Hand-over after the visit to the appliance importer

They want a robot vacuum cleaner that also mops, for owners of small flats with hard floors and a few thin rugs. They expect to sell 30,000 a year. The owner also wants to look round the flat on a phone while away.

What they need:
- Pass under furniture with 95 mm of clearance, and turn right round between chair legs 400 mm apart. Bristles may bend past the legs.
- No more than 3 kg with water in it.
- Hold 150 ml of dirt and 200 ml of water. The owner empties and fills it without tools, and without carrying the whole robot to the tap.
- Wipe a strip 250 mm wide in one pass. The water must stop when the robot stops.
- Travel at 0.25 m/s and clean for 1.7 h on a charge. Rating: 14.4 V, 30 W.
- Climb door sills of 10 mm, and never go down the stairs.
- Notice furniture at a touch of 5 N, from ahead or from the side.

It must use their present dock, which calls the robot home by infrared and whose two sprung contacts come up from below, 82 mm apart, and need a landing of 15 by 15 mm each. The same adapter, 19 V and 1 A, also plugs straight into the robot with a 5.5 by 2.1 mm barrel plug.

It works indoors among hair, grit and damp. IEC 60335-2-2 applies. Their service shop wants to change the battery with a screwdriver; the owner should not reach it by hand.

Factory cost should stay under 55 US dollars. That is tight with a camera on board.

The maker moulds plastics and assembles small appliances. Its presses take one material at a time, and the line works by hand with screwdrivers and simple jigs.

# The design

**What the floor asks**

At the limit of 3 kg the robot weighs 29 N. I press the wet cloth down with about 2.5 N, which drags perhaps 2 N, and a rug may resist with a tenth of the weight, 3 N. Shared by two tyres of 32 mm radius, 5 N is 0.08 N m each. I ask for 0.11 N m rated and 0.4 N m peak. For the water, 200 ml over 1.7 h is 2 ml a minute.

**Turning between chair legs, under a sofa**

A D-shaped body puts a roller right at the front, but its front corners must stay within 200 mm of the turning centre. With corners as far ahead as they are out to the side, it can be only 283 mm wide. A round body gives me 315 mm. Its axle lies 5 mm behind the centre and the bumper's nose 160.5 mm ahead of it, so it turns in 2 × 165.5 = 331 mm.

The top plate is at 72 mm. A laser turret of some 25 mm on it would reach 97 mm, and it costs money. The phone view needs a camera anyway, so a camera in the nose does both jobs. The highest point is then the hood over the infrared receiver that listens for the dock, at 83 mm.

A dirt box lifted out from above, with a fixed tank, is easy to seal, but the owner must then carry the robot to the tap. I put box, filters, tank, pump and mop into one module that slides out at the tail. The roller lies just ahead of it, between the wheels, with battery, blower and board further forward and a castor at the nose.

**Driving without eating the roller's room**

A gearmotor in line with the axle would point inboard and run into the roller tray, which starts 4.5 mm behind the axle. So the gear case is a swing arm outside the tyre, and the motor sits in its pivot, 49.8 mm ahead of the axle. The motor then needs no room to swing.

Three spur stages give 46/12 × 48/12 × 46/12 = 58.8. At the rated 83 rpm the tyre runs at 0.28 m/s. The last mesh carries 0.4 N m / 16.1 mm = 25 N at peak. On a tooth of 0.7 module and 4.4 mm width, with a form factor of 0.3, that is 27 MPa, which nylon takes. The materials alternate: brass pinion, acetal, nylon, acetal, all greased.

A spring pulls with 10 N on a horn 26.5 mm above the pivot, so it pushes the tyre down with 10 × 26.5 / 49.8 = 5.3 N, and the arm's own weight adds about 0.5 N. I estimate the least wheel load at 6.7 N, so the body should stay on its upper stops, with about 0.9 N to spare at rest. But a pull of 2.5 N at each tyre, 32 mm below the pivot, takes 2.5 × 32 / 49.8 = 1.6 N, so on a rug the body can rise off them. The spring's pull must come down to 8.5 N before release. The wheel can drop 18.7 mm, and a switch reports it at 16.

**The sill**

The castor's roller has a radius of only 8 mm, so a 10 mm sill would stop it dead. Its fork is therefore a dome of 24 mm radius reaching down to 3.2 mm above the floor. It meets the sill's edge at 44 degrees and rides up. The roller then has 3.2 mm left to climb, at 53 degrees.

Three infrared sensors watch for stairs. The front one looks down 38 mm ahead of the castor's contact with the floor, which is 0.14 s at full speed.

**Dirt and air**

The roller is 131 mm long; its drive takes the rest of the width on the left. A toothed belt and one gear stage give 6.25 to 1, for 1,200 rpm. In a jam, 0.25 N m puts 28 N on teeth of 0.6 module and 3.8 mm width, about 40 MPa. Nylon stands that only briefly, so the controller limits the current and stops the motor.

The two side brushes run at 250 rpm through 20 to 1. Their gearboxes are identical, and the left motor is wired the other way round.

A 12 W blower, which the controller holds to 8 W for the sake of the run time, draws through 0.028 m² of pleated paper. Two foam gaskets seal the module; they push it out with roughly 1,200 mm² × 5 kPa = 6 N, and the latch at the tail holds that.

**Water**

Wicks fed by gravity are cheapest, but they go on dripping when the robot stands. A small diaphragm pump meters the water into grooves that fork twice, so four felt wicks get equal ways. The pump gets its current through two sprung contacts in the top cover, which press on plates on top of the module.

**Touch**

The bumper moves 4 mm and trips a switch after 1.5. Two arms return it. Each spring, at 0.22 N/mm, is squeezed by 8.1 mm at the trip point and acts through 20/27 of the lever, so the pair push with 2.6 N. V-shaped slots round two chassis tubes centre the bumper and turn a slanting hit into travel.

**Making it**

At 30,000 a year, moulds pay for the shells and gears. The shells are ABS with walls of about 2 mm, 0.6 degrees of draft, and 3.5 degrees where cavity and core shut on each other. One-material presses rule out rubber moulded on to plastic. So the tyre is a separate TPE moulding stretched over twelve barbs, and the roller's blades are extruded strips that slide into T-slots of an extruded core. The air seals are die-cut foam and contacts are stamped. Welding the tank's top by ultrasound, tufting the side brushes and sewing the mop cloth go beyond screwdrivers and jigs; the maker must be asked who does them.

The cost aim decides the motors: brushed for wheels, brushes and roller, and brushless only in the blower. It also makes gears, lids, hubs and tyres common to both sides.

**Current and leads**

Four 18650 cells give 14.4 V and 3.5 Ah, 50 Wh, and can deliver 6.3 A. The charger's 16.8 V × 0.8 A = 13.4 W stays within the adapter's 19 W. The side switch opens a MOSFET behind a 6.3 A fuse and so cuts every drive. Leads run to sockets round the board's edge, and only leads with the same pin-out share a plug. The wheel and bumper leads have slack for their travel.

**Assembly and service**

Into the chassis go the pads, floor sensors, castor and bumper arms, then the roller unit, wheel modules, brush gearboxes, blower, duct, camera and board. The bumper drops over its tubes and the top cover traps it, held by six screws from below. The glass plate closes the top.

The battery comes out through a door with one screw. The roller's frame opens by two finger latches, and each side brush has one screw.

**Check**

- Height: met, 83 mm.
- Turning between legs: met, 331 mm.
- Mass: 2.5 kg by estimate, or 2.73 with 230 ml of water on top. That is under a tenth below 3 kg, so a prototype must be weighed. The glass alone is 402 g.
- Dirt: 54 × 128 × 25.9 mm is 179 ml under the filter, but the inlet starts 11 mm above the box floor, so the useful fill is to be tested.
- Water: about 230 ml by estimate, to be tested, as is the stop without dripping. A full tank stands 45 mm above the spout, and a diaphragm pump's valves open that way: they or the vent valve must hold back 0.44 kPa, or the hose needs a shut-off valve. The damp cloth stays on the floor.
- Wiping width: met, 281 mm.
- Speed: met, 0.28 m/s.
- Power: the motors' budget is 22 W with the blower at 8 W, and camera, pump and controller add 3 W or so. That makes 25 W, within 30 W; the total is to be measured.
- Run time: met by calculation. With the blower at 12 W the motors alone would draw 1.8 A, and cells of 2.5 Ah would last only 2.5 / 1.8 = 1.4 h. At 8 W the whole robot draws 25 W / 14.4 V = 1.74 A, and the cells of 3.5 Ah last 3.5 / 1.74 = 2.0 h. They cost more, and the pick-up at 8 W is to be tested.
- Sill: the nose's climb is to be tested. A narrow 10 mm strip is a miss: behind the tyres' contact with the floor the roller's frame hangs only 6 mm up, its latches 3.5 mm and the heads of its lip screws 3 mm, and the mop rises only 1.5 mm and has no ramp. Before release, ramps ahead of frame, lip screws and latches, and one cut into the mop's own front edge, since tyres and frame leave no room before it, must lift the tail over it; their slope and the grip left to the tyres have to be worked out, and they may drag on rugs. The model has only a sloped skid 5.4 mm wide ahead of the frame, not these ramps yet.
- Stairs: to be tested. No sensor looks aft, so the controller may back up only over floor just crossed. The castor then points forward and leaves 22 mm, or 0.08 s, for which the braking has to be worked out.
- Touch: met from ahead by calculation, before friction; hits from the side are to be tested. At full speed the bumper reaches its stop before the wheels can halt the robot, so the controller slows it down when its sensors see an obstacle.
- Dock and adapter: met, with pads 82 mm apart, each flat over 18.4 by 22 mm, and a barrel socket; homing by infrared is to be tested.
- Phone view: provided by the camera; its picture is to be tested.
- Emptying without tools: met. Battery behind a screw: met.
- Hair, grit and damp: to be tested. The wheel gears have only a flat joint as a seal; it needs a gasket or a rib in a groove.
- IEC 60335-2-2: to be tested.
- Cost: not costed; parts, moulding and labour must be added up against the 55 dollars before release. Brushed motors, no turret and shared left and right pieces serve it.

design.py (build123d, millimetres) builds the pieces and their assembly, and ends with product, the parts list, where each made piece names the folder of its shop programs. Its other words: bodies: what moves as one, the first standing still; joins: how the copies of a body hold; joints: a tree, each at 0 in the pose drawn; stops: copies that meet at the end of a range; couples: gears, screws, belts and cables; followers: pushed along until they touch; rolls: how it runs on the floor; springs: their two ends; cables: drawn only; order: each copy with the way it comes from, and how far; show: about six seconds of the product at work; along: threaded on before the wire is fixed; limbs: a latch, tab or flap that bends as part of its piece; yearly: how many are made in a year; spec: the ratings, loads, sizes and flows of such a product; drives: what moves each axis. Part 1 of 4:

FILE: design.py
"""Round robot vacuum cleaner and mop, with its wet module in the bay. The nose points to -x, the robot's left side to -y."""

import functools
import math

from build123d import *


ADD, CUT, CLIP = Mode.ADD, Mode.SUBTRACT, Mode.INTERSECT
SIDES = (-1, 1)  # left, right
WALL = 2
DRAFT = 0.6
SHUT_OFF = 3.5  # lean of the edges at which the halves of a mould close on each other
BLEND = 0.5  # radius of inside corners, in walls
GATE_RELIEF, WEB_GATE_R, AXLE_GATE_Y, BRUSH_GATE = 0.5, 5.5, 2.5, 1.45  # pockets opposite the gates in the gears' webs and on their shafts' ends
GAP = 0.2  # round covers and doors
FAR = 200  # beyond the robot

# Thread-forming screws: shank, pilot, clearance hole, boss, head, head height
BIG, BIG_PILOT, BIG_CLEAR, BIG_BOSS, BIG_HEAD, BIG_HEAD_H = 2.9, 2.3, 3.3, 6, 5.5, 2.4
SMALL, SMALL_PILOT, SMALL_CLEAR, SMALL_BOSS, SMALL_HEAD, SMALL_HEAD_H = 2.2, 1.7, 2.6, 4.6, 4.2, 1.8
TINY, TINY_PILOT, TINY_BOSS, TINY_HEAD, TINY_HEAD_H = 1.7, 1.3, 4, 3.2, 1.4

# Lever microswitches, each on a moulded peg and one screw
SWITCH_HOLE, SWITCH_PEG, MICROSWITCH_H = 3.25, 1.9, 5.8
BLADE_HINGE, BLADE_L, BLADE_FREE = (-5.4, 5.45), 12.8, 16  # the lever: degrees from flat; the contact changes over at half of them

# Body
BODY_R = 153.5
BELLY = 10  # floor clearance
FLOOR = BELLY + WALL
PAD = FLOOR + WALL  # top of the floor over covers and doors
FLAT_R = 131  # where the belly starts to ramp up
KNEE_R, KNEE_Z, KNEE_ROUND = 152.8, 21.7, 8
SEAM = 58  # between chassis and top cover
DECK, TOP = 67, 72
RIM_R, RIM_Z = 145, 23  # the chassis' edge behind the bumper
FLANK_X = 9  # where the flanks begin
NOSE_SEAM_Y, WELL_SEAM = 51, (-39, 133)
PANEL_ANGLES, PANEL_Z, PANEL_DEPTH = (-73.5, -53.5), (28, 48), 0.9
SWITCH_ANGLE, SWITCH_Z, SOCKET_Z = 73, 49, 34  # right flank
VENT_ACROSS, VENT_W, VENT_Z = [-13 - 3.6 * k for k in range(7)], 1.8, (30, 50)  # exhaust slots
NOSE_TUBE, TONGUE_Z = (-116, 59), 60
TUBES = [(*NOSE_TUBE, TONGUE_Z - 0.3), (18, 141, 50), (80, 120, 50)]  # cover screws: x, y, top of the tube
TUBE_D, TUBE_BORE, TUBE_CUP = 10, 7, 2.4  # a cup on each tube takes the cover's boss

# Top cover, plate and button
PLATE_R, PLATE_T = 132, 3
SHOULDER = (146, 67)  # a point on the rim's curve
NOSE_R, NOSE_SKIRT_Z, SKIRT_STEP_X = 138, 63.5, FLANK_X - 4.8  # the narrow rim behind the bumper
NOTCH_X = -113  # apex of the notch round the receiver's lobe
BUTTON_X, BUTTON_D, BUTTON_TRAVEL = -61, 28, 0.25
COLLAR_Z, BUTTON_FLOAT, BUTTON_FOOT = 65.2, 0.5, 67.3  # it rests on its switch in a cup of the cover, its flange under the glass

# Bumper, about its own centre
BUMPER_X, BUMPER_R, BUMPER_TRAVEL = -3, 157.5, 4
BUMPER_Z, BUMPER_TOP, BUMPER_WALL = 20, 75.5, 2.6
BUMPER_IN, BUMPER_END, BUMPER_RAMP = 140.5, 6, 5  # its top runs out over the last degrees
BUMPER_CREST, BUMPER_BROW, END_RIB = 147, (156.8, 60), 2
LOBE_X, HOOD_X, HOOD_H, RECEIVER_X = -115.5, (-146, -126), 7.5, -140
WINDOW_R, WINDOW_ANGLE, WINDOW_Z, WINDOW_T, WINDOW_ROUND = 157, 84, (26, 47), 1, 3
NOSE_PORT, SIDE_PORT = 13, (-115, -33)  # openings behind the window
STRIP_Z, STRIP_IN = 17.5, 148
STRIP_ANGLES, STRIP_SCREW_R, STRIP_TUBE_Z, STRIP_TUBE_BORE = (10.5, 47, 86), 150.8, 54, 5.5
EYE_ANGLES, EYE_R, EYE_Z, EYE_EAR = (-60, 0, 60), 150.5, 27, 10  # obstacle sensors
LEVER_PIVOT, LEVER_TIP_Y, LEVER_Z, LEVER_T = (-130, 26), 53, 25, 3  # bumper arms
LEVER_FINGER, LEVER_SPRING_Y, LEVER_SEAT_X = (1.4, 13), 46, -117
BUMP_SWITCH, BLADE_REST = (-119.1, 33.5), 12  # it trips after 1.5 of the bumper's travel
BUMP_SCREW, BUMP_PEG = [(BUMP_SWITCH[0], BUMP_SWITCH[1] + s * SWITCH_HOLE) for s in (1, -1)]
FIN_X, FIN_Y, FIN_Z = -5.4, (148.3, 150.3), 23  # carry the bumper's ends
SHOE_IN = 2.5  # a shoe at each end of the bumper reaches so far inboard of its fin, and stays on it when a slanting hit swings that end out
BUMPER_SWAY, TONGUE_R = 1.5, 8.3  # its way sideways under a slanting hit
LENS_Z, LENS_PORT = 40, (14, 9)  # the camera's clear port

# Wheel modules
AXLE_X, WHEEL_R, WHEEL_W, TRACK = 5, 32, 19, 208
HUB_R, TREAD_BLOCKS, TREAD_DEPTH = 28, 32, 1.4
PINION_TEETH, PINION_BORE, PINION_L, SHIFT = 12, 2, 4, 0.3
KNURL_D, PIN_SEAT = PINION_BORE + 0.06, 1.97  # press fits: over a motor shaft's knurl; the hole for a pin of 2, which the lid traps
FINE, COARSE = 0.5, 0.7  # modules
FIRST_TEETH, SECOND_TEETH, AXLE_TEETH = 46, 48, 46
FIRST_X = FINE * (PINION_TEETH + FIRST_TEETH) / 2
SECOND_X = FIRST_X + FINE * (PINION_TEETH + SECOND_TEETH) / 2
ARM_L = SECOND_X + COARSE * (PINION_TEETH + AXLE_TEETH) / 2
PIVOT_X = AXLE_X - ARM_L
GEAR_PINS, GEAR_PIN_L = [(FIRST_X, -2), (SECOND_X, -1)], 16  # along the arm, and their feet
ARM_Y, ARM_DROP = TRACK / 2 + WHEEL_W / 2 + 1, 22
CASE_WALL, CASE_H, CASE_NOSE_R, CASE_WAIST_R, CASE_END_R = 1.6, 13.4, 13.7, 15, 19.2
ARM_SCREWS = [(-10.5, 0), (35, 15), (35, -15)]
SLEEVE_R, JOURNAL_R, TRUNNION_D = 15, 13.9, 8
HORN_T, HORN_H, HORN_EYE_D = 3.2, 26.5, 5.6
WELL_Y, WELL_MID, WELL_OUT = 93.2, 115, 131.8
WELL_FRONT, WELL_OPEN, WELL_STEP, WELL_REAR = -60.6, -33, 25.5, 38.5
WELL_SKIN = 1.5  # of the belly's ramp under a well's front corner
HOUSING_ROOF = WHEEL_R + CASE_END_R
HOUSING_SCREWS = [(-67, 106), (33, 122.5), (-25, 138.6)]
EAR_T = 2.5
ANCHOR_X, SPRING_Y = 21, ARM_Y + CASE_H - HORN_T / 2
DROP_SWITCH = (-27.4, 115)  # behind the horn, which trips it at 19 degrees, when the wheel has dropped 16
DROP_SCREW, DROP_PEG = [(DROP_SWITCH[0], DROP_SWITCH[1] + s * SWITCH_HOLE) for s in (1, -1)]

# Castor
CASTOR_X, CASTOR_WELL_R, CASTOR_ROOF, CASTOR_TOP = -108, 24, 27, 40
FORK_R, FORK_RIM, CASTOR_TRAIL, CASTOR_R, CASTOR_W = 19.5, 22, 8, 8, 18
FORK_FOOT, FORK_DOME_R, FORK_ROUND = 3.2, 24, 8  # the dome rides up a sill until the roller can take it
STEM_D, STEM_FOOT, CASTOR_AXLE_D = 4, 19.5, 2.5

# Side brushes
BRUSH, BRUSH_REACH, BRUSH_ARM_R, BRUSH_HUB_R, DISH_R = (-88, 90), 80, 29, 13, 32
TUFT_Z, TUFT_DEPTH, TUFT_SLANT = 5.4, 6, 7  # the holes slant down, so that the floor bends each tuft by 2
BRUSH_ANGLE = 12  # of the gear train from crosswise
BRUSH_IDLER_TEETH, BRUSH_TEETH = 50, 58
BRUSH_IDLER_X = FINE * (PINION_TEETH + BRUSH_IDLER_TEETH) / 2
BRUSH_OUT_X = BRUSH_IDLER_X + FINE * (PINION_TEETH + BRUSH_TEETH) / 2
BRUSH_CASE_Z, BRUSH_SEAT_Z, BRUSH_LID_Z, BRUSH_MOTOR_Z = 24.2, 31, 33.5, 35.5
BRUSH_EARS = [(-6, 19), (26, 20), (26, -20)]
UNDER_SCREWS, ENCODER_WAY = [(-65, 79.5), (-30, 74)], (-46.5, 79.5)

# Roller
ROLLER_X, ROLLER_R, ROLLER_CORE_R, ROLLER_L = 33, 20, 10, 131
BRISTLE_R, VANE_R = ROLLER_R + 1, ROLLER_R + 0.5  # bristles and rubber blades bend on the floor
CAP_Y, CAP_HUB, CAP_L, CAP_W = 66.2, 2.5, 7.6, 12.1
TUNNEL_R, TRAY_Y, TRAY_Z = 21.5, (-70, 74), 8
TRAY_REAR = ROLLER_X + TUNNEL_R + WALL
TRAY_TOP = ROLLER_R + TUNNEL_R + WALL
TRAY_SCREWS, TRAY_LUGS = [(1, 62), (1, -20), (47, 84)], [(-25.5, 0), (15, 25.7)]
MOUTH_Y, MOUTH_Z = 58, (25, 39)
ROLLER_MODULE, ROLLER_TEETH, SMALL_PULLEY, BIG_PULLEY, BELT_TEETH, BELT_PITCH, BELT_W = 0.6, 30, 16, 40, 65, 2, 4
BELT_CENTRES, BELT_TAKE_UP, BELT_Z, BELT_CASE_H = 36.2, 0.4, 11.6, 16.3
ROLLER_SHAFT_L, FLAT_Z = 12, 4
IDLER_ANGLE = 118
IDLER_CENTRES = ROLLER_MODULE * (PINION_TEETH + ROLLER_TEETH) / 2
IDLER = (IDLER_CENTRES * math.cos(math.radians(IDLER_ANGLE)), IDLER_CENTRES * math.sin(math.radians(IDLER_ANGLE)))
ROLLER_MOTOR = (IDLER[0] - BELT_CENTRES, IDLER[1])
BELT_SCREWS = [(ROLLER_MOTOR[0] - 14.5, IDLER[1]), (-22, 27.3), (12.2, 3)]
FRAME_X, FRAME_Y, FRAME_Z = (7, 65), (-90, 78), 6
OPENING_X, OPENING_Y = (15, 51), 73
SKID_X, SKID_W = 2, 5.4  # a skid ahead of the frame takes the chassis' sprue
HOOK_Y, CATCH_Y, CATCH_Z, CATCH_SLOT, BARB = 42, 49.5, 8.5, (29, 56), 0.75
LIP_SCREWS = [(58.8, y) for y in (-60, -20, 20, 60)]

# Blower and its duct
BLOWER, BLOWER_R, BLOWER_Z = (-13.7, 14), 26.5, (33, 46.2)
BLOWER_EARS = [(0, -32), (10, 30.5)]
DUCT_Z, DUCT_HALF, DUCT_SCREWS = (47.5, 59), 32, [(36, BLOWER[1] - 37), (36, BLOWER[1] + 37)]
DUCT_RIB = (22, 1.4)
OUTLET_HALF, OUTLET_Z = 30, 49.5
NOZZLE_X, NOZZLE_Y = -22, BLOWER[1] + 34
FOAM_X, FOAM_Y, FOAM_Z = (-51, -11), (NOZZLE_Y + 10, NOZZLE_Y + 15), (FLOOR + 5, 49)  # the jet spreads before it meets the foam

# Battery, board and small units
BATTERY_X, POCKET_HALF, POCKET_ROOF = -62.5, (19.3, 35.8), 50
DOOR_SCREW, DOOR_END, DOOR_TAB_X = (-87, 29), -49, (9.7, 15.8)
PACK_SOCKET_Z, PLUG_SIZE, PLUG_SUNK = 30, (5.3, 14, 9.9), 6.5
BOARD_X, BOARD_Y, BOARD_Z, BOARD_T = (-110, -38), 55, 55, 1.6
BOARD_SCREWS = [(-94, 16), (-47, 31)]
PITCH = {"Micro-Fit": 3, "XH": 2.5, "PH": 2, "ZH": 1.5, "PicoBlade": 1.25}
SOCKETS = {  # side entry: the mouth's place on the board's edge, the way it faces, its series and its pins; only leads with the same pin-out share a plug
    **{f"{hand} {name}": ((x, side * BOARD_Y, side * 90), *plug) for hand, side in (("left", -1), ("right", 1))
       for name, x, *plug in [("floor sensor", -96, "PH", 3), ("brush motor", -87, "PicoBlade", 2), ("drop switch", -79, "PH", 2), ("wheel", -66, "PH", 6)]},
    "speaker": ((-54, -BOARD_Y, -90), "ZH", 2), "charging socket": ((-52.5, BOARD_Y, 90), "XH", 2), "power switch": ((-44, BOARD_Y, 90), "PH", 2),
    **{name: ((BOARD_X[1], y, 0), *plug) for name, y, *plug in [("battery", -41, "Micro-Fit", 3), ("roller motor", -22.5, "Micro-Fit", 2), ("blower", -10, "XH", 4), ("pump", 38.5, "PicoBlade", 3)]},
    **{name: ((BOARD_X[0], y, 180), *plug) for name, y, *plug in [
        ("left bumper switch", -40, "PH", 2), ("charging pads", -31, "XH", 2), ("camera", -17, "PH", 4), ("bumper", 15, "PicoBlade", 6), ("front floor sensor", 30, "PH", 3), ("right bumper switch", 40, "PH", 2)]},
}
CAMERA, CAMERA_Z, CAMERA_EAR = (-122, 0), 33, 13
CLIFF_ANGLES, CLIFF_R, CLIFF_SIZE, CLIFF_Z, CLIFF_EAR = (-55, 0, 55), 138, (7, 22), 19, 15
CHARGE_PAD, CHARGE_PAD_SIZE, STRIP_T, TAB_W = (-104, 41), (20, 22), 0.4, 4
SPEAKER, SPEAKER_D, SPEAKER_Z = (58, -114.5), 28, 20.5

# Wet module
BAY_X, BAY_Y, BAY_CORNER = 59, 89, 50  # front face, its half width, degrees from the tail to the rear corners
BAY_FLOOR_X, BAY_LEDGE_Y = 72, 80
TANK_Z, TANK_RIM, TANK_TOP = FLOOR + 0.1, 55, 57
TANK_FLOOR = TANK_Z + WALL
BOX_X, BOX_Y, FILTER_Z, FILTER_IN, FILTER_FLANGE_Z, FILTER_SEAL_H = 115, 64, 40, 2, 48.2, 2
FILTER_X, FILTER_PITCH = (BAY_X + WALL + BOX_X) / 2, 39.5  # the windows in its frame
BOX_WALL, LID_LAP, LID_HOOK_Y, LID_TILT = 2.6, 0.6, 24, 7  # the lid hooks under the tank top, and a clip holds its front
CLIP_Y, CLIP_W, CLIP_Z, CLIP_BARB_Z, CLIP_BARB_W, CLIP_TAPER = -32, 14, 44.2, 46.5, 6, 0.55
BAND_DEPTH, GASKET_W, FLAP_T = 0.8, 3, 0.5
PUMP_BAY_X, PUMP, HOSE_Y, HOSE_D, HOSE_TOP, HOSE_END = 96, (88, 67.5, 24), (71.5, 78.5), 3, 53, 16
SPOUT, SPOUT_Z, GLAND_X = (75, HOSE_Y[0]), 9.7, PUMP_BAY_X + 0.8
TANK_POSTS = [(x, side * y) for x, y in [(136, 26), (114, 81), (67, 85)] for side in SIDES]
MOP_POSTS = [(x, side * y) for x, y in [(126, 28), (107, 73)] for side in SIDES]
FILLER, VENT = (86, -89), (99, -74)
LATCH_HALF, LATCH_X, LATCH_Z, LATCH_TRAVEL, LATCH_SPRING_X = 15, 136, 39, 3.5, 143
LATCH_SPRING_Z = 23
CONTACTS, CONTACT_SIZE, LEAF_X, LEAF_Z, LEAF_PEG = [(70, 69.5), (70, 77.5)], (12, 6), 50, 62, 5
MOP_R, MOP_X, WING_X, WING_Y, MOP_Z, MOP_RIM = 149, 68, 38, 95, 3, 8  # the mop under the tail
MOP_FLOAT, MOP_POST_Z, MOP_SPRING_AT = 1.5, 7, (99, 45)  # it rides up and down on four posts; springs and its weight press it on the floor with 2.5 N
TAPE_SIZE, TAPE_T, TAPE_AT = (14, 40), 1, [(137, 0, 0), (104, 0, 0), (62, -112, 90), (62, 112, 90)]  # hook and loop, 2 thick together, in recesses
GROOVE_W, GROOVE_PITCH, WICK_Y, WICK_D = 2.6, 4, (32, 96), 5


# Sketches and features that the pieces share

def polar(r, angle, centre=(0, 0)):
    return centre[0] + r * math.cos(math.radians(angle)), centre[1] + r * math.sin(math.radians(angle))


def both(*points):
    """Each point on the left side and on the right."""
    return [(p[0], side * p[1], *p[2:]) for p in points for side in SIDES]


def moved(place, points):
    return [tuple((place * Location((*p[:2], 0))).position)[:2] for p in points]


def outline(*points):
    """A polygon; a third number rounds that corner."""
    with BuildSketch() as sketch:
        Polygon(*[p[:2] for p in points], align=None)
        for x, y, radius in [p for p in points if len(p) == 3 and p[2]]:
            fillet(sketch.vertices().sort_by_distance((x, y, 0))[0], radius)
    return sketch.sketch


def rect(x0, x1, y0, y1, radius=0):
    (x0, x1), (y0, y1) = sorted((x0, x1)), sorted((y0, y1))
    return outline((x0, y0, radius), (x1, y0, radius), (x1, y1, radius), (x0, y1, radius))


def rects(length, width, *centres, radius=0):
    return union(*[rect(x - length / 2, x + length / 2, y - width / 2, y + width / 2, radius) for x, y in centres or [(0, 0)]])


def discs(d, *centres):
    with BuildSketch() as sketch:
        with Locations(*[c[:2] for c in centres or [(0, 0)]]):
            Circle(d / 2)
    return sketch.sketch


def union(*sketches):
    with BuildSketch() as sketch:
        add(list(sketches))
    return sketch.sketch


def grown(sketch, by):
    with BuildSketch() as larger:
        add(sketch)
        if by:
            offset(amount=by, kind=Kind.INTERSECTION)
    return larger.sketch


def rounded(sketch, radius, *corners):
    with BuildSketch() as smooth:
        add(sketch)
        fillet([smooth.vertices().sort_by_distance((*c, 0))[0] for c in corners], radius)
    return smooth.sketch


def softened(sketch, radius):
    """A sketch with all of its corners rounded."""
    joints = [(a, b) for wire in sketch.wires() for edges in [wire.order_edges()] for a, b in zip(edges, edges[1:] + edges[:1])]
    return rounded(sketch, radius, *[tuple(a @ 1)[:2] for a, b in joints if (a % 1).get_angle(b % 0) > 1])


def flipped(sketch, side):
    """A sketch of the right side, for that side."""
    with BuildSketch() as other:
        add(sketch)
        if side < 0:
            mirror(about=Plane.XZ, mode=Mode.REPLACE)
    return other.sketch


def pair(sketch):
    return union(sketch, flipped(sketch, -1))


def hull(*circles):
    """The outline round circles (x, y, radius), given anticlockwise."""
    following = circles[1:] + circles[:1]
    normals = [math.degrees(math.atan2(b[1] - a[1], b[0] - a[0]) - math.acos((a[2] - b[2]) / math.dist(a[:2], b[:2]))) for a, b in zip(circles, following)]
    with BuildSketch() as sketch:
        with BuildLine():
            for k, (a, b) in enumerate(zip(circles, following)):
                start, turn = normals[k - 1], (normals[k] - normals[k - 1]) % 360
                ThreePointArc(*[polar(a[2], start + turn * t, a) for t in (0, 0.5, 1)])
                Line(polar(a[2], normals[k], a), polar(b[2], normals[k], b))
        make_face()
    return sketch.sketch


def rise(sketch, z0, z1, mode=ADD, lean=DRAFT, on=Plane.XY, blend=0):
    """Extrudes a sketch from z0 to z1; it narrows on the way by the draft, and blend rounds its edges at z1."""
    way, solids = math.copysign(1, z1 - z0), []
    for face in sketch.faces():
        with BuildPart() as prism:
            extrude(face.moved(Location((0, 0, z0))), abs(z1 - z0), dir=(0, 0, way))
            if lean:
                walls = [f for f in prism.faces() if abs(f.normal_at().Z) < 0.5]
                draft(walls, Plane((0, 0, z0), z_dir=(0, 0, way)), lean)
            if blend:
                fillet(prism.edges().filter_by_position(Axis.Z, z1 - 0.01, z1 + 0.01), blend)
        solids.append(on * prism.part)
    add(solids, mode=mode, clean=False)


def corners(part, inside):
    """The sharp edges of a solid, where its faces turn by more than 35 degrees: in its inside corners, or on its outside ones."""
    sides = {}
    for face in part.faces():
        for edge in face.edges():
            sides.setdefault(edge, []).append((face.normal_at(edge @ 0.5), edge % 0.5))
    bends = {edge: pair[0][0].cross(pair[1][0]).dot(pair[0][1]) for edge, pair in sides.items() if len(pair) == 2}
    return ShapeList(edge for edge, bend in bends.items() if (-bend if inside else bend) > math.sin(math.radians(35)))


def bore(d, centres, z0, z1, on=Plane.XY):
    rise(discs(d, *centres), z0, z1, CUT, 0, on)


def pilot(d, centres, mouth, end, on=Plane.XY):
    """Cored holes that narrow from their mouth."""
    rise(discs(d, *centres), mouth, end, CUT, DRAFT, on)


def spin(section, mode=ADD, at=((0, 0),), start=0, arc=360):
    """Revolves a section, drawn as radius and height, about upright axes."""
    with BuildPart() as ring:
        revolve(Plane.XZ * section, Axis.Z, arc)
    add([Location((x, y, 0), (0, 0, start)) * ring.part for x, y in at], mode=mode, clean=False)


def across(y, side=1):
    """The plane of x and z at y, looking left (side 1) or right."""
    return Plane((0, y, 0), x_dir=(1, 0, 0), z_dir=(0, -side, 0))


def along(x):
    """The plane of y and z at x, looking aft."""
    return Plane((x, 0, 0), x_dir=(0, 1, 0), z_dir=(1, 0, 0))


def gear(module, teeth, shift, phase=0):
    """Involute teeth of 20 degrees with a tooth at the angle phase; each gear gives 0.08 module of the backlash."""
    pitch, pressure = module * teeth / 2, math.radians(20)
    base, root, tip = pitch * math.cos(pressure), pitch - module * (1.25 - shift), pitch + module * (0.95 + shift)
    involute = lambda a: math.tan(a) - a
    thick = module * (math.pi / 2 + 2 * shift * math.tan(pressure) - 0.08)
    half = lambda r: math.degrees(thick / (2 * pitch) + involute(pressure) - involute(math.acos(min(base / r, 1))))
    low = base if base > root + 0.08 else root
    radii = [low, (low + tip) / 2, tip]
    step = 360 / teeth
    with BuildLine() as tooth:
        ThreePointArc(*[polar(r, -half(r)) for r in radii])
        Line(polar(tip, -half(tip)), polar(tip, half(tip)))
        ThreePointArc(*[polar(r, half(r)) for r in radii[::-1]])
        Polyline(*dict.fromkeys([polar(low, half(low)), polar(root, half(low)), polar(root, step - half(low)), polar(low, step - half(low))]))
    return Face(Wire([edge.rotate(Axis.Z, phase + k * step) for k in range(teeth) for edge in tooth.edges()]))


def pinion_teeth(module, phase=0):
    return gear(module, PINION_TEETH, SHIFT, phase)


def wheel_teeth(module, teeth, toward=180):
    """A wheel with a gap toward its pinion."""
    return gear(module, teeth, -SHIFT, toward + 180 / teeth)


def nose(r, angle):
    """A place at that radius and angle from the nose; its x points outward."""
    return Location((*polar(r, 180 - angle), 0), (0, 0, 180 - angle))


def brush_place(side):
    """The side brush gearbox: its motor at the origin, its brush along x."""
    angle = side * (90 + BRUSH_ANGLE)
    return Location((*polar(-BRUSH_OUT_X, angle, (BRUSH[0], side * BRUSH[1])), 0), (0, 0, angle))


def cliff_place(angle):
    """A floor sensor, turned so that its ear lies clear of the side brush's gearbox."""
    return nose(CLIFF_R, angle) * Location((0, 0, 0), (0, 0, 180 if angle > 0 else 0))


def flank(angle):
    """The plane of the flank's tangent and z, through the robot's centre, looking out at that angle from the tail."""
    return Plane((0, 0, 0), x_dir=(*polar(1, angle + 90), 0), z_dir=(*polar(1, angle), 0))


def flank_r(z):
    return BODY_R - (BODY_R - KNEE_R) * (SEAM - z) / (SEAM - KNEE_Z)


def flank_place(z):
    """The outside of the right flank at that height, square to the wall."""
    return flank(SWITCH_ANGLE).location * Location((0, z, flank_r(z)), (math.degrees(math.atan2(BODY_R - KNEE_R, SEAM - KNEE_Z)), 0, 0))


def bowl(inset=0, top=SEAM):
    """The section of the body's lower skin."""
    return outline((0, BELLY + inset), (FLAT_R - inset / 4, BELLY + inset), (KNEE_R - inset, KNEE_Z + 0.6 * inset, KNEE_ROUND - inset), (flank_r(top) - inset, top), (0, top))


def bay_plan(by=0):
    """The wet module from above, running out past the rim."""
    x, y = polar(BODY_R, BAY_CORNER)
    end = (FAR, BAY_Y + (y - BAY_Y) * (FAR - BAY_X) / (x - BAY_X))
    return grown(outline((BAY_X, -BAY_Y, 5), (end[0], -end[1]), end, (BAY_X, BAY_Y, 5)), by)


def well_plan(by=0):
    """The room for the right wheel and its arm."""
    room = outline((WELL_FRONT, WELL_Y), (WELL_REAR, WELL_Y), (WELL_REAR, WELL_MID), (WELL_STEP, WELL_MID), (WELL_STEP, WELL_OUT), (WELL_FRONT + 2.6, WELL_OUT), (WELL_FRONT, WELL_OUT - 2.6))
    return grown(room, by)


def under_plan(by=0):
    """The right under cover, from the side brush to the wheel well."""
    plate = rect(BRUSH[0], WELL_OPEN - GAP + by, 68 - by, FAR) + rect(BRUSH[0], WELL_OPEN + 8 + by, 68 - by, WELL_Y - 2.4 + by, 3 + by)
    return (plate + discs(2 * (DISH_R + by), BRUSH)) & discs(2 * (FLAT_R + 2 + by))


def door_plan(by=0):
    """The battery door, with an ear for its screw; it reaches under the pack's plug."""
    x, y = DOOR_SCREW
    plate = rect(BATTERY_X - POCKET_HALF[0] - 1 - by, BATTERY_X + POCKET_HALF[0] + 1 + by, DOOR_END - by, POCKET_HALF[1] + 1 + by, 4 + by)
    return plate + hull((x, y, 4 + by), (x + 12, y - 3, 10 + by))


def door_tabs(y0, y1, by=0):
    return union(*[rect(BATTERY_X + s * (DOOR_TAB_X[0] - by), BATTERY_X + s * (DOOR_TAB_X[1] + by), y0, y1) for s in SIDES])


# Chassis

def ground(wall, top=SEAM):
    """The section of what lies under the chassis' inner face; walls grow out of it with a round foot."""
    return rect(0, BODY_R + 5, BELLY - 1, top) - rounded(bowl(wall, SEAM + 1), 6, (FLAT_R, FLOOR))


def clear_of_bumper():
    """What the chassis leaves free for the bumper."""
    return rounded(rect(-FAR, FLANK_X, -FAR, FAR) - discs(2 * RIM_R), 3, (FLANK_X, RIM_R), (FLANK_X, -RIM_R))


def battery_slot():
    """The way for the battery's plug and lead, and the seats of the door's two tabs; they widen upward."""
    with BuildPart() as slot:
        rise(rect(BATTERY_X - 4.3, BATTERY_X + 4.3, DOOR_END + 0.4, 1.8 - POCKET_HALF[1]), FLOOR, POCKET_ROOF + 3, lean=-SHUT_OFF)
        rise(door_tabs(DOOR_END - 3.4, DOOR_END + 6.8, 0.4), FLOOR, PAD + 2, lean=-SHUT_OFF)
    return slot.part


def catch_pockets():
    """Where the roller frame's latches catch, in the beam behind it."""
    with BuildPart() as pockets:
        rise(rects(3.2, 11.4, *both((FRAME_X[1] + 0.1, CATCH_Y))), FLOOR + 1, CATCH_Z, lean=SHUT_OFF)
    return pockets.part


def flank_panel():
    """The shallow panel in the left flank, as the steel that forms it."""
    slide = SWITCH_ANGLE + 180  # opposite the other flank's slide
    across_slide = [polar(BODY_R, a - slide)[1] for a in PANEL_ANGLES]
    with BuildPart() as panel:
        rise(rect(*across_slide, *PANEL_Z, 2), 60, FAR, lean=0, on=flank(slide))
        spin(bowl(PANEL_DEPTH), CUT)
    return panel.part


def flank_holes():
    """The cut-outs in the right flank: switch, charging socket and exhaust slots."""
    with BuildPart() as holes:
        rise(rects(13.5, 8.5, (0, SWITCH_Z)) + discs(8.3, (0, SOCKET_Z)) + rects(VENT_W, VENT_Z[1] - VENT_Z[0], *[(t, sum(VENT_Z) / 2) for t in VENT_ACROSS], radius=0.6), 100, FAR, lean=0, on=flank(SWITCH_ANGLE))
        spin(bowl(WALL + 0.3), CUT)
    return holes.part


def belly_seams():
    """Lines that run up the ramp from the charging pads and from the wheel wells."""
    with BuildPart() as seams:
        x, y = WELL_SEAM
        lines = rect(-FAR, CHARGE_PAD[0] - 12, NOSE_SEAM_Y - 0.5, NOSE_SEAM_Y + 0.5) + rect(x - 0.5, x + 0.5, y, FAR)
        rise(pair(lines) & discs(2 * RIM_R + 2), BELLY - 1, RIM_Z, lean=0)
        spin(bowl(0.4), CUT)
    return seams.part


def frame_opening():
    return rect(FRAME_X[0] - 0.15, FRAME_X[1] + 0.15, FRAME_Y[0] - 0.15, FRAME_Y[1] + 0.15, 1)


def chassis_posts():
    """Screw bosses: places, foot, top, depth of the hole, pilot."""
    return [
        (both(*HOUSING_SCREWS), BELLY + 1, WHEEL_R, 12, BIG_PILOT),
        (TRAY_SCREWS, BELLY + 1, ROLLER_R, 8.5, BIG_PILOT),
        ([(BLOWER[0] + x, BLOWER[1] + y) for x, y in BLOWER_EARS], BELLY + 1, BLOWER_Z[0] - 1, 12, BIG_PILOT),
        ([p for side in SIDES for p in moved(brush_place(side), BRUSH_EARS)], BELLY + 1, BRUSH_SEAT_Z, 8, SMALL_PILOT),
        ([moved(cliff_place(a), [(0, CLIFF_EAR)])[0] for a in CLIFF_ANGLES], BELLY + 1, CLIFF_Z + 2, 5.1, SMALL_PILOT),
        (both((CAMERA[0], CAMERA_EAR)), CASTOR_ROOF, CAMERA_Z, CAMERA_Z - CASTOR_ROOF, SMALL_PILOT),
        (both(BOARD_SCREWS[0]), CASTOR_ROOF, BOARD_Z, 8, SMALL_PILOT),
        (both(BOARD_SCREWS[1]), POCKET_ROOF, BOARD_Z, 5.5, SMALL_PILOT),
    ]


def battery_pocket():
    return rects(2 * POCKET_HALF[0], 2 * POCKET_HALF[1], (BATTERY_X, 0), radius=1.5)


def cliff_pockets(by):
    return union(*[cliff_place(a) * rects(CLIFF_SIZE[0] + 2 * by, CLIFF_SIZE[1] + 2 * by, radius=0.8 + by) for a in CLIFF_ANGLES])


def floor_ribs():
    """A grid that stiffens the floor between battery, wheels and roller."""
    crosswise = [rect(x - 0.7, x + 0.7, -66, 66) for x in (-35, -9)] + [pair(rect(-76.7, -75.3, POCKET_HALF[1] + 1, 66))]
    lengthwise = [rect(BATTERY_X + POCKET_HALF[0] + 1, FRAME_X[0] - 2, y - 0.7, y + 0.7) for y in (-28, 0, 28)] + [pair(rect(-108, -8.3, 65.3, 66.7))]
    return union(*crosswise, *lengthwise)


def make_chassis():
    inside, blend = BELLY + 1, BLEND * WALL
    with BuildPart() as shell:
        spin(ground(WALL))
        rise(pair(under_plan(WALL)) + door_plan(WALL), inside, PAD, lean=0)
        rise(pair(softened(well_plan(WALL + 0.1), 1.5 * blend)), inside, WHEEL_R)
        rise((bay_plan(3) - rect(0, BAY_X + 3, TRAY_Y[0] - 3, TRAY_Y[1] + 1)) & discs(2 * BODY_R + 6), inside, SEAM)
        rise(pair(rect(FLANK_X - 2, FLANK_X + 2.8, RIM_R - 1.5, BODY_R + 3, 1.2 * blend)), inside, SEAM)
        fillet(corners(shell.part, inside=True), blend)
        rise(grown(battery_pocket(), WALL), inside, POCKET_ROOF + WALL, blend=blend + WALL)
        spin(bowl(), CLIP)
    with BuildPart() as rings:
        spin(ground(WALL - 0.05))
        spin(outline((RIM_R - 2, inside), (RIM_R + 5, inside), (RIM_R + 5, RIM_Z), (RIM_R - 1.8, RIM_Z)), start=86, arc=188)
        rise(cliff_pockets(1.8), inside, CLIFF_Z + 1.5)
        rise(discs(SPEAKER_D + 3.6, SPEAKER) - discs(SPEAKER_D - 3.6, SPEAKER), inside, SPEAKER_Z + 2.5)
        fillet(corners(rings.part, inside=True), blend)
        spin(bowl(WALL / 2 - 0.1, SEAM - 1), CLIP)
    with BuildPart() as bosses:
        spin(ground(WALL - 0.05, RIM_Z + 5))
        rise(discs(2 * (CASTOR_WELL_R + WALL), (CASTOR_X, 0)), inside, CASTOR_ROOF + WALL, blend=blend + 1)
        rise(discs(STEM_D + 4.4, (CASTOR_X, 0)), CASTOR_ROOF, CASTOR_TOP)
        for x, y, top in TUBES:
            rise(discs(TUBE_D, *both((x, y))), inside, top + TUBE_CUP)
        fillet(corners(bosses.part, inside=True), blend)
        rise(rects(2.3, 2 * TONGUE_R + 1, *both(NOSE_TUBE)), inside, TONGUE_Z - 0.3)  # the bumper's tongues slide on these
        for places, foot, top, depth, d in chassis_posts():
            rise(discs(BIG_BOSS + 0.2 if d == BIG_PILOT else SMALL_BOSS + 0.2, *places), foot, top)
        rise(discs(SMALL_BOSS, *both(*UNDER_SCREWS), DOOR_SCREW), inside, 19.2)
        rise(discs(6.4, *both(LEVER_PIVOT)), inside, LEVER_Z - 0.1)  # pivots of the bumper arms
        rise(discs(4.4, *both(LEVER_PIVOT)), LEVER_Z - 1, LEVER_Z + LEVER_T + 0.2, lean=0)
        spin(bowl(WALL / 2, SEAM + 5), CLIP)
    with BuildPart() as seats:
        rise(rects(2.8, 11, *both(BUMP_SWITCH)) + discs(TINY_BOSS + 0.2, *both(BUMP_SCREW)), inside, LEVER_Z - 1.4)  # bumper switches
        rise(discs(SWITCH_PEG, *both(BUMP_PEG)), LEVER_Z - 2, LEVER_Z + 1.6, lean=0)
        cradle = rect(LEVER_SEAT_X - 3, LEVER_SEAT_X + 1.8, LEVER_SPRING_Y - 4.6, LEVER_SPRING_Y + 4.6) - rect(-FAR, LEVER_SEAT_X - 0.15, LEVER_SPRING_Y - 2.9, LEVER_SPRING_Y + 2.9)
        rise(pair(cradle), inside, LEVER_Z + 5.5)  # bumper springs
        rise(pair(rect(LEVER_SEAT_X - 2, LEVER_SEAT_X + 1, LEVER_SPRING_Y - 0.8, LEVER_SPRING_Y + 0.8)), inside, LEVER_Z - 1.3)
        holder = rect(FOAM_X[0] - 2, FOAM_X[1] + 1.6, FOAM_Y[0] - 2, FOAM_Y[1] + 1.8) - rect(FOAM_X[0] + 0.4, FOAM_X[1] - 0.4, FOAM_Y[0] + 0.3, FOAM_Y[1] - 0.3) - rect(FOAM_X[0] + 2.5, FOAM_X[1] - 2.5, 0, FAR)
        rise(holder, inside, FOAM_Z[1])  # exhaust foam
        rise(floor_ribs(), inside, FLOOR + 5)
        spin(bowl(WALL / 2), CLIP)
    with BuildPart() as wells:
        rise(pair(softened(well_plan(), blend + 0.3)), WHEEL_R, PAD)
        spin(bowl(WELL_SKIN), CLIP)
        fillet([e for e in corners(wells.part, inside=False) if e.center().Z < WHEEL_R - 1], blend)
    with BuildPart() as from_above:
        rise(clear_of_bumper(), SEAM + 3, BELLY)
        rise(bay_plan(0.5), SEAM + 3, FLOOR, blend=0.6)
        add(wells.part)
        add(battery_slot())
        rise(cliff_pockets(0.3), CLIFF_Z + 3, BELLY)
        for side in SIDES:  # the lower halves of the arms' bearings
            rise(discs(2 * JOURNAL_R + 0.3, (PIVOT_X, WHEEL_R)), -2, 2, lean=0, on=across(side * (WELL_Y - 1)))
            rise(discs(TRUNNION_D + 0.3, (PIVOT_X, WHEEL_R)), -2, 2, lean=0, on=across(side * (WELL_OUT + 1)))
        rise(discs(SPEAKER_D + 0.3, SPEAKER), SPEAKER_Z, SPEAKER_Z + 3, lean=0)
    with BuildPart() as from_below:
        rise(pair(under_plan(GAP)) + door_plan(GAP), BELLY - 1, FLOOR, lean=0)
        rise(battery_pocket(), BELLY, POCKET_ROOF, blend=blend)
        rise(discs(SMALL_BOSS - 0.6, *both(BOARD_SCREWS[1])), POCKET_ROOF, POCKET_ROOF - 1.6, CUT)  # keeps two screws off the cells
        rise(discs(2 * CASTOR_WELL_R, (CASTOR_X, 0)), BELLY - 1, CASTOR_ROOF, blend=blend)
        for x, y, top in TUBES:
            rise(discs(TUBE_BORE, *both((x, y))), BELLY - 1, top - WALL)
    with BuildPart() as openings:
        rise((bay_plan(-0.1) - discs(2 * (FLAT_R - 2))) + rect(BAY_FLOOR_X, FAR, -BAY_LEDGE_Y, BAY_LEDGE_Y), BELLY - 2, FLOOR + 1, lean=0)
        rise(pair(softened(well_plan(-0.4), blend) & (rect(WELL_OPEN, FAR, 0, FAR) + rect(WELL_OPEN - 6, FAR, WELL_MID - 1, FAR))), BELLY - 1, PAD + 2, lean=0)
        rise(frame_opening(), BELLY - 2, FLOOR, lean=0)
        rise(pair(discs(16, BRUSH) + rects(19, 17, ENCODER_WAY, radius=2)), BELLY, PAD + 1, lean=0)  # the brush's shaft; the way to the encoder
        rise(rects(1, TAB_W + 0.4, *both(*[(CHARGE_PAD[0] + s * (CHARGE_PAD_SIZE[0] - STRIP_T) / 2, CHARGE_PAD[1]) for s in SIDES])), BELLY - 1, FLOOR + 1, lean=0)
        rise(discs(3, SPEAKER, *[polar(6, a, SPEAKER) for a in range(0, 360, 60)]), BELLY - 1, SPEAKER_Z, lean=0)
    with BuildPart() as holes:
        rise(discs(STEM_D + 0.45, (CASTOR_X, 0)), CASTOR_ROOF, CASTOR_TOP)
        rise(discs(BIG_CLEAR, *both(*TUBES)), PAD, DECK, lean=0)
        for x, y, top in TUBES:
            rise(discs(BIG_BOSS + 0.9, *both((x, y))), top + TUBE_CUP, top, lean=6)
        for places, foot, top, depth, d in chassis_posts():
            rise(discs(d, *places), top, top - depth)
        rise(discs(SMALL_PILOT, *both(*UNDER_SCREWS), DOOR_SCREW), FLOOR, 18.2)
        rise(discs(SMALL_PILOT, *both(LEVER_PIVOT)), LEVER_Z + LEVER_T + 0.2, LEVER_Z - 5)
        rise(discs(TINY_PILOT, *both(BUMP_SCREW)), LEVER_Z - 1.4, LEVER_Z - 6.4)
    with BuildPart() as skid:
        rise(rect(SKID_X - 14, SKID_X + 3, -SKID_W / 2, SKID_W / 2, 1), BELLY, FRAME_Z)
        rise(outline((SKID_X - 14, BELLY), (SKID_X - 14, FRAME_Z), (SKID_X - 3, FRAME_Z)), -SKID_W, SKID_W, CUT, 0, across(0))
    with BuildPart() as beam:  # behind the roller frame
        rise(rect(FRAME_X[1] + 0.15, BAY_FLOOR_X - 1, -BAY_LEDGE_Y - 4, BAY_LEDGE_Y + 4), BELLY, inside, lean=0)
        rise(rect(FRAME_X[1] + 0.15, FRAME_X[1] + 2.6, -BAY_LEDGE_Y - 4, BAY_LEDGE_Y + 4), BELLY, FRAME_Z)
        fillet(corners(beam.part, inside=True), blend)
    fin = rounded(rect(FIN_X, FLANK_X + 1, *FIN_Y) + rect(FLANK_X - 0.3, FLANK_X + 1, FIN_Y[0] - 1.5, FIN_Y[1] + 1.5), blend, *[(FLANK_X - 0.3, y) for y in FIN_Y])
    with BuildPart() as chassis:
        for feature in (shell, rings, bosses, seats):
            add(feature.part)
        add([from_above.part, flank_panel(), flank_holes()], mode=CUT)
        add([from_below.part, openings.part], mode=CUT)
        add(holes.part, mode=CUT)
        add(beam.part)
        add(catch_pockets(), mode=CUT)
        add(skid.part)
        add(belly_seams(), mode=CUT)
        rise(pair(fin), FIN_Z, SEAM)
        rise(pair(rect(FIN_X + 0.6, BUMPER_X + BUMPER_END, FIN_Y[0] + 0.4, FIN_Y[1] - 0.4)), SEAM, TONGUE_Z - 0.3)
    return chassis.part


# Top cover, plate and button

def notch(by=0):
    """Round the bumper's lobe, when that is pushed in."""
    x = NOTCH_X + by * math.sqrt(2)
    return outline((x, 0, 11 + by), (x - 60, 60), (x - 60, -60))


def cover_plan(by=0):
    front = rounded(discs(2 * NOSE_R) + rect(FLANK_X, FAR, -FAR, FAR), 5, (FLANK_X, NOSE_R), (FLANK_X, -NOSE_R))
    plan = rounded(front - notch(), 6, (-136, 26), (-136, -26))
    return grown(plan, by)


def dome(inside=False):
    """The section of the top cover's skin, or of the room under it."""
    with BuildSketch() as section:
        with BuildLine():
            if inside:
                Polyline((BODY_R - 2.2, SEAM), (BODY_R - 2.2, SEAM - 1), (0, SEAM - 1), (0, DECK), (PLATE_R + 2, DECK), (PLATE_R + 4, TOP - 2.4))
                ThreePointArc((PLATE_R + 4, TOP - 2.4), (SHOULDER[0] - 1.2, SHOULDER[1] - 1.7), (BODY_R - 2.2, SEAM))
            else:
                Polyline((BODY_R - 0.03, SEAM + 1.5), (BODY_R, SEAM), (0, SEAM), (0, TOP - PLATE_T), (PLATE_R + 0.3, TOP - PLATE_T), (PLATE_R + 0.4, TOP), (PLATE_R + 2, TOP))
                ThreePointArc((PLATE_R + 2, TOP), SHOULDER, (BODY_R - 0.03, SEAM + 1.5))
        make_face()
    return section.sketch


def button_flange(by=0, x=0):
    """With the tab that keys it."""
    r = BUTTON_D / 2 + 1.5 + by
    return discs(2 * r, (x, 0)) + rect(x, x + r + 2, -1.5 - by, 1.5 + by)


def make_top_cover():
    with BuildPart() as room:
        spin(dome(inside=True))
        rise(cover_plan(-WALL), SEAM - 1, TOP + 1, CLIP)
    with BuildPart() as ribs:
        rise(button_flange(1.8, BUTTON_X), DECK + 1, COLLAR_Z, lean=0)
        rise(rects(1.4, 2 * TONGUE_R, *both(NOSE_TUBE)), DECK + 1, TONGUE_Z + WALL + 0.3)  # keep the bumper's tongues down
        for x, y, top in TUBES:
            rise(discs(BIG_BOSS + 0.3, *both((x, y))), TOP, top)
        rise(discs(SMALL_BOSS + 0.4, *[(LEAF_X, y) for x, y in CONTACTS]), DECK + 1, LEAF_Z)
        pegs = [(LEAF_X + LEAF_PEG, y) for x, y in CONTACTS]  # keep the leaves from turning
        rise(discs(2.8, *pegs), DECK + 1, LEAF_Z)
        rise(discs(1.8, *pegs), LEAF_Z, LEAF_Z - 1.3, lean=0)
        rise(pair(rect(BAY_X + 3, 146, 31.3, 32.7) + rect(BAY_X + 24, 112, 95.3, 96.7)), TOP, TANK_TOP + 0.3)  # hold the module down
        rise(rect(LATCH_X + 2.9, LATCH_X + 5.3, -LATCH_HALF, LATCH_HALF), TOP, SEAM)  # the latch's catch; it holds the module against its gaskets
        rise(rects(*DUCT_RIB, BLOWER), DECK + 1, DUCT_Z[1])  # holds the duct's nose down on the blower's seal
        rise(rect(-24.7, -23.3, -88, 88) + rect(-88.7, -87.3, -100, 100) + rect(27.3, 28.7, -88, 88) + pair(rect(-88, 28, 59.3, 60.7) + rect(-24.7, 28.7, 86.6, 88)), DECK + 1, DECK - 3, lean=0)
        spin(outline((0, BELLY), (BODY_R - 1.2, BELLY), (BODY_R - 1.2, SEAM), (SHOULDER[0] - 0.6, SHOULDER[1] - 0.8), (PLATE_R + 4, TOP - 1.4), (PLATE_R + 1.5, DECK + 1), (0, DECK + 1)), CLIP)
    with BuildPart() as cover:
        spin(dome())
        rise(cover_plan(), SEAM - 1, TOP + 1, CLIP)
        add(room.part, mode=CUT)
        rise(rect(-FAR, SKIRT_STEP_X, -FAR, FAR), SEAM, NOSE_SKIRT_Z, CUT, SHUT_OFF)
        add(ribs.part)
        rise(button_flange(0.2, BUTTON_X) + rects(1.6, 4, (BUTTON_X - BUTTON_D / 2 - 1.5, 0)), TOP - PLATE_T, BUTTON_FOOT - 0.5, CUT, 0)  # with room for the button's gate
        bore(3.3, [(BUTTON_X, 0)], COLLAR_Z, DECK)
        bore(7, both((BUTTON_X, 7)), COLLAR_Z, DECK)  # over the two lamps
        for x, y, top in TUBES:
            pilot(BIG_PILOT, both((x, y)), top, min(top + 13, DECK + 1))
        pilot(SMALL_PILOT, [(LEAF_X, y) for x, y in CONTACTS], LEAF_Z, TOP - PLATE_T)
    return cover.part


def make_top_plate():
    with BuildPart() as plate:
        rise(rounded(discs(2 * PLATE_R) - notch(), 3, (-130, 20), (-130, -20)) - discs(BUTTON_D + 0.8, (BUTTON_X, 0)), TOP - PLATE_T, TOP, lean=0)
    return plate.part


def make_button():
    r, foot = BUTTON_D / 2, BUTTON_FOOT
    with BuildPart() as button:
        spin(outline((0, foot), (r + 0.05, foot), (r - 0.05, TOP + 0.6, 0.8), (0, TOP + 0.6)))
        rise(button_flange(), foot, TOP - PLATE_T - BUTTON_FLOAT, lean=0)
        rise(discs(BUTTON_D - 3), foot, TOP - 1, CUT, blend=BLEND * CASE_WALL)
        rise(discs(3), TOP - 0.5, BOARD_Z + BOARD_T + TACT_SWITCH_H)
        spin(rect(r - 3.2, r - 2.7, TOP + 0.4, TOP + 1), CUT)  # the ring round its face
    return button.part


# Bumper

def bumper_r(z):
    return BUMPER_R - (BUMPER_R - BUMPER_BROW[0]) * (z - BUMPER_Z) / (BUMPER_BROW[1] - BUMPER_Z)


def bumper_section(inset=0, foot=BUMPER_Z):
    return outline((100, foot), (bumper_r(foot) - inset, foot), (BUMPER_BROW[0] - inset, BUMPER_BROW[1] - inset / 3, 14 - inset), (BUMPER_CREST + 1 - inset / 2, BUMPER_TOP - inset, 4 - inset), (100, BUMPER_TOP - inset))


def end_rib_section(by=0):
    """The room inside the ribs that stiffen the bumper's ends; their edges lean, since the mould shuts on them."""
    foot = bumper_r(BUMPER_Z) - BUMPER_WALL + 0.1 + by
    return outline((0, BUMPER_Z), (foot, BUMPER_Z), (foot - (TONGUE_Z - BUMPER_Z) * math.tan(math.radians(SHUT_OFF)), TONGUE_Z), (0, TONGUE_Z))


def bumper_plan(by=0):
    """The bumper's top from above: a half ring with the receiver's lobe."""
    start, end = polar(BUMPER_IN, 90 + BUMPER_RAMP), (BUMPER_END, BUMPER_R - 5)
    ring = outline((-FAR, -FAR), (BUMPER_END, -FAR), (end[0], -end[1]), (start[0], -start[1]), start, end, (BUMPER_END, FAR), (-FAR, FAR)) - discs(2 * BUMPER_IN)
    plan = rounded(ring + outline((LOBE_X, 0, 10), (LOBE_X - 40, 40), (LOBE_X - 40, -40)), 12, (-138, 23), (-138, -23))
    plan = rounded(rounded(plan, 20, *both(start)), 4, *both(end))
    return grown(plan, by)


def band(inner, outer, z0, z1):
    """A section that follows the bumper's wall, between two depths under its face."""
    return outline((bumper_r(z0) - inner, z0), (bumper_r(z0) - outer, z0), (bumper_r(z1) - outer, z1), (bumper_r(z1) - inner, z1))


def window_ends(by=0):
    """The window from the side, with its round corners."""
    with BuildPart() as ends:
        rise(rect(-2 * FAR, polar(WINDOW_R, 180 - WINDOW_ANGLE)[0] + by, WINDOW_Z[0] - by, WINDOW_Z[1] + by, WINDOW_ROUND + by), -2 * FAR, 2 * FAR, lean=0, on=across(0))
    return ends.part

def window_steel(start=-90, end=90, out=1):
    """The window's rebate and the openings behind it, between two angles from the nose."""
    with BuildPart() as ports:
        spin(band(BUMPER_WALL + 0.3, 0, WINDOW_Z[0] + 2.5, WINDOW_Z[1] - 1.5), start=180 + start, arc=end - start)
        rise(rect(-FAR, -140, -NOSE_PORT, NOSE_PORT) + rect(*SIDE_PORT, -FAR, FAR), 0, TOP, CLIP, 0)
    with BuildPart() as steel:
        spin(rect(WINDOW_R - WINDOW_T - 0.05, BUMPER_R + out, BUMPER_Z, SEAM), start=180 + start, arc=end - start)
        add(window_ends(0.2), mode=CLIP)
        add(ports.part)
    return steel.part


def strip_screws():
    return both(*[polar(STRIP_SCREW_R, 180 - a) for a in STRIP_ANGLES])


def make_bumper():
    x, y = NOSE_TUBE[0] - BUMPER_X, NOSE_TUBE[1]
    with BuildPart() as room:
        spin(bumper_section(BUMPER_WALL, BUMPER_Z - 1))
        rise(bumper_plan(-WALL), TONGUE_Z - 1, BUMPER_TOP - BUMPER_WALL, CLIP, blend=BLEND * WALL)
        spin(band(60, BUMPER_WALL, BUMPER_Z - 1, TONGUE_Z - 6) + (bumper_section(BUMPER_WALL, BUMPER_Z - 1) & rect(0, FAR, 0, TONGUE_Z)))
    with BuildPart() as end_ribs:
        rise(rect(BUMPER_END - END_RIB, FAR, -FAR, FAR), TONGUE_Z, BUMPER_Z)
        spin(end_rib_section(), CUT)
    with BuildPart() as bosses:
        rise(discs(SMALL_BOSS + 0.3, *strip_screws()), BUMPER_TOP, STRIP_TUBE_Z)
        spin(bumper_section(1), CLIP)
    with BuildPart() as bumper:
        spin(bumper_section())
        rise(bumper_plan(0.4), BUMPER_Z - 1, BUMPER_TOP + 1, CLIP)
        fillet([e for e in bumper.faces().sort_by(Axis.Z)[-1].edges() if math.hypot(*tuple(e @ 0.5)[:2]) < BUMPER_CREST - 2.5], 1.2)
        add(room.part - end_ribs.part, mode=CUT)
        add(bosses.part)
        # Tongues round the chassis' tubes limit the travel; their V-slots centre it, and give way to a slanting hit
        r, half = TUBE_D / 2 - 0.45, BUMPER_TRAVEL / 2
        slot = hull((x, y, r), (x - half, y + BUMPER_SWAY, r), (x - BUMPER_TRAVEL, y + BUMPER_SWAY, r), (x - BUMPER_TRAVEL, y - BUMPER_SWAY, r), (x - half, y - BUMPER_SWAY, r))
        tongue = hull((x - 22, y, TONGUE_R), (x, y, TONGUE_R)) & discs(2 * BUMPER_IN + 2)
        ledge = bumper_plan(BUMPER_TRAVEL + 1.6) & rect(-FAR, -58, -FAR, FAR) & discs(2 * BUMPER_IN + 2)  # floors the groove behind the bumper
        shoe = rect(FIN_X - WALL, BUMPER_END - END_RIB, FIN_Y[0] - SHOE_IN, FIN_Y[1] + SHOE_IN, 1)
        rise(ledge + pair(shoe) - bumper_plan(-1) + pair(tongue) - pair(slot), TONGUE_Z, TONGUE_Z + WALL, lean=0)
        fillet(corners(bumper.part, inside=True).filter_by_position(Axis.Z, TONGUE_Z + WALL - 0.01, TONGUE_Z + WALL + 0.01), BLEND * WALL)
        add(window_steel(), mode=CUT)
        pilot(SMALL_PILOT, strip_screws(), STRIP_TUBE_Z, STRIP_TUBE_Z + 7)
        rise(rects(4.1, 6.1, (RECEIVER_X, 0)), BUMPER_TOP - 4, BUMPER_TOP + 1, CUT, 0)
    return bumper.part


def make_bumper_window():
    with BuildPart() as window:
        spin(rect(WINDOW_R - WINDOW_T, WINDOW_R, BUMPER_Z, SEAM), start=90, arc=180)
        add(window_ends(), mode=CLIP)
        rise(rects(*LENS_PORT, (0, LENS_Z), radius=2), -FAR, 0, CUT, 0, along(0))
    return window.part


PANE_ANGLE, PANE_Z = 4.5, (LENS_Z - 7, WINDOW_Z[1] - 1.7)


def make_camera_window():
    with BuildPart() as pane:
        spin(rect(WINDOW_R - 2 * WINDOW_T, WINDOW_R - WINDOW_T, *PANE_Z), start=180 - PANE_ANGLE, arc=2 * PANE_ANGLE)
    return pane.part


def make_receiver_window_hood():
    sunk = 13  # of its axis, under the bumper's top

    def bullet(inset):
        with BuildPart() as body:
            with BuildSketch(Plane.XZ):
                with BuildLine():
                    Polyline((HOOD_X[1], sunk - inset), (HOOD_X[1], 0), (HOOD_X[0] - 1, 0), (HOOD_X[0] - 1, sunk + HOOD_H - inset))
                    ThreePointArc((HOOD_X[0] - 1, sunk + HOOD_H - inset), (sum(HOOD_X) / 2, sunk + 0.72 * HOOD_H - inset), (HOOD_X[1], sunk - inset))
                make_face()
            revolve(axis=Axis.X, revolution_arc=360)
        with BuildPart() as cap:
            add(Location((0, 0, BUMPER_TOP - sunk), (180, 0, 0)) * body.part)
            spin(outline((100, BUMPER_TOP - inset), (-HOOD_X[0] - inset, BUMPER_TOP - inset), (-HOOD_X[0] - inset - 1.5, BUMPER_TOP + 12), (100, BUMPER_TOP + 12)), CLIP)
        return cap.part

    with BuildPart() as hood:
        add(bullet(0))
        add(bullet(1.3), mode=CUT)
    return hood.part


def eye_posts(side):
    """Under each obstacle sensor: its screw (1) or its peg (-1)."""
    return [moved(nose(EYE_R, a), [(0, side * EYE_EAR)])[0] for a in EYE_ANGLES]


def make_bumper_strip():
    lip = BUMPER_R - BUMPER_WALL - 0.25
    end = math.degrees(math.asin(BUMPER_END / BUMPER_R))
    with BuildPart() as strip:
        spin(outline((STRIP_IN, STRIP_Z), (BUMPER_R - 2, STRIP_Z), (BUMPER_R, BUMPER_Z - 1), (BUMPER_R, BUMPER_Z), (lip, BUMPER_Z), (lip - 0.1, BUMPER_Z + 2), (lip - 1.4, BUMPER_Z + 2), (lip - 1.5, BUMPER_Z), (STRIP_IN, BUMPER_Z)), start=90 - end, arc=180 + 2 * end)
        for end_z in (STRIP_Z, STRIP_TUBE_Z):
            rise(discs(STRIP_TUBE_BORE + 1.9, *strip_screws()), BUMPER_Z, end_z)
        rise(discs(SMALL_BOSS, *eye_posts(1)) + discs(3.2, *eye_posts(-1)), BUMPER_Z - 1, EYE_Z)
        rise(discs(2, *eye_posts(-1)), EYE_Z, EYE_Z + 1.8, lean=0)
        rise(discs(STRIP_TUBE_BORE, *strip_screws()), STRIP_Z, STRIP_TUBE_Z - 1.5, CUT)
        bore(SMALL_CLEAR, strip_screws(), STRIP_TUBE_Z - 3, STRIP_TUBE_Z + 1)
        pilot(SMALL_PILOT, eye_posts(1), EYE_Z, BUMPER_Z + 0.5)
    return strip.part


def lever_tip():
    """The centre of a bumper arm's round tip, from its pivot."""
    r = bumper_r(LEVER_Z + LEVER_T) - BUMPER_WALL - 2
    return BUMPER_X - math.sqrt(r * r - LEVER_TIP_Y**2) - LEVER_PIVOT[0], LEVER_TIP_Y - LEVER_PIVOT[1]


def make_bumper_arm():
    spring, finger = LEVER_SPRING_Y - LEVER_PIVOT[1], LEVER_FINGER[1]
    with BuildPart() as arm:
        rise(discs(8) + rect(-4, -1, 0, spring + 3.5) + hull((-2.9, spring + 2.5, 1.8), (*lever_tip(), 2)) + hull((-2, finger, 1.5), (*LEVER_FINGER, 1.5)) + rect(-2, 2, spring - 1.5, spring + 1.5, 0.8), 0, LEVER_T, lean=0)
        bore(4.65, [(0, 0)], 0, LEVER_T)
    return arm.part


# Covers and the castor underneath

def under_cover(side):
    centre, screws = (BRUSH[0], side * BRUSH[1]), [(x, side * y) for x, y in UNDER_SCREWS]
    with BuildPart() as cover:
        spin(outline((DISH_R - 9, BELLY + 1), (DISH_R - 9, BELLY), (DISH_R - 2.5, BELLY - 1.2), (DISH_R - 1.5, BELLY - 1.2), (DISH_R - 0.3, BELLY), (DISH_R - 0.3, BELLY + 1)), at=[centre])  # the dished seat
        rise(discs(2 * (FLAT_R + 2)), 0, FLOOR, CLIP, 0)
        rise(flipped(under_plan(), side), BELLY, FLOOR, lean=0)
        bore(8.4, [centre], 0, FLOOR)
        bore(SMALL_CLEAR, screws, 0, FLOOR)
        bore(SMALL_HEAD + 0.6, screws, 0, FLOOR - 1.1)
    return cover.part


def make_left_under_cover():
    return under_cover(-1)


def make_right_under_cover():
    return under_cover(1)


def make_battery_door():
    with BuildPart() as door:
        rise(door_plan(), BELLY, FLOOR, lean=0)
        rise(door_tabs(DOOR_END, DOOR_END + 3), FLOOR, FLOOR + 2.2, lean=0)  # two tabs lie on the full thickness of the belly
        rise(door_tabs(DOOR_END - 3, DOOR_END), FLOOR + 0.05, FLOOR + 2.2, lean=0)
        bore(SMALL_CLEAR, [DOOR_SCREW], BELLY, FLOOR)
        bore(SMALL_HEAD + 0.6, [DOOR_SCREW], BELLY, FLOOR - 1.1)
    return door.part


def fork_section(inset=0):
    cup = outline((0, 0), (FORK_R - 0.5 - inset, 0), (FORK_R - inset, FORK_RIM + inset), (0, FORK_RIM + inset))
    ball = discs(2 * (FORK_DOME_R - inset), (0, FORK_FOOT + FORK_DOME_R))
    return rounded(cup & ball, FORK_ROUND - inset, (FORK_R, FORK_RIM / 2))
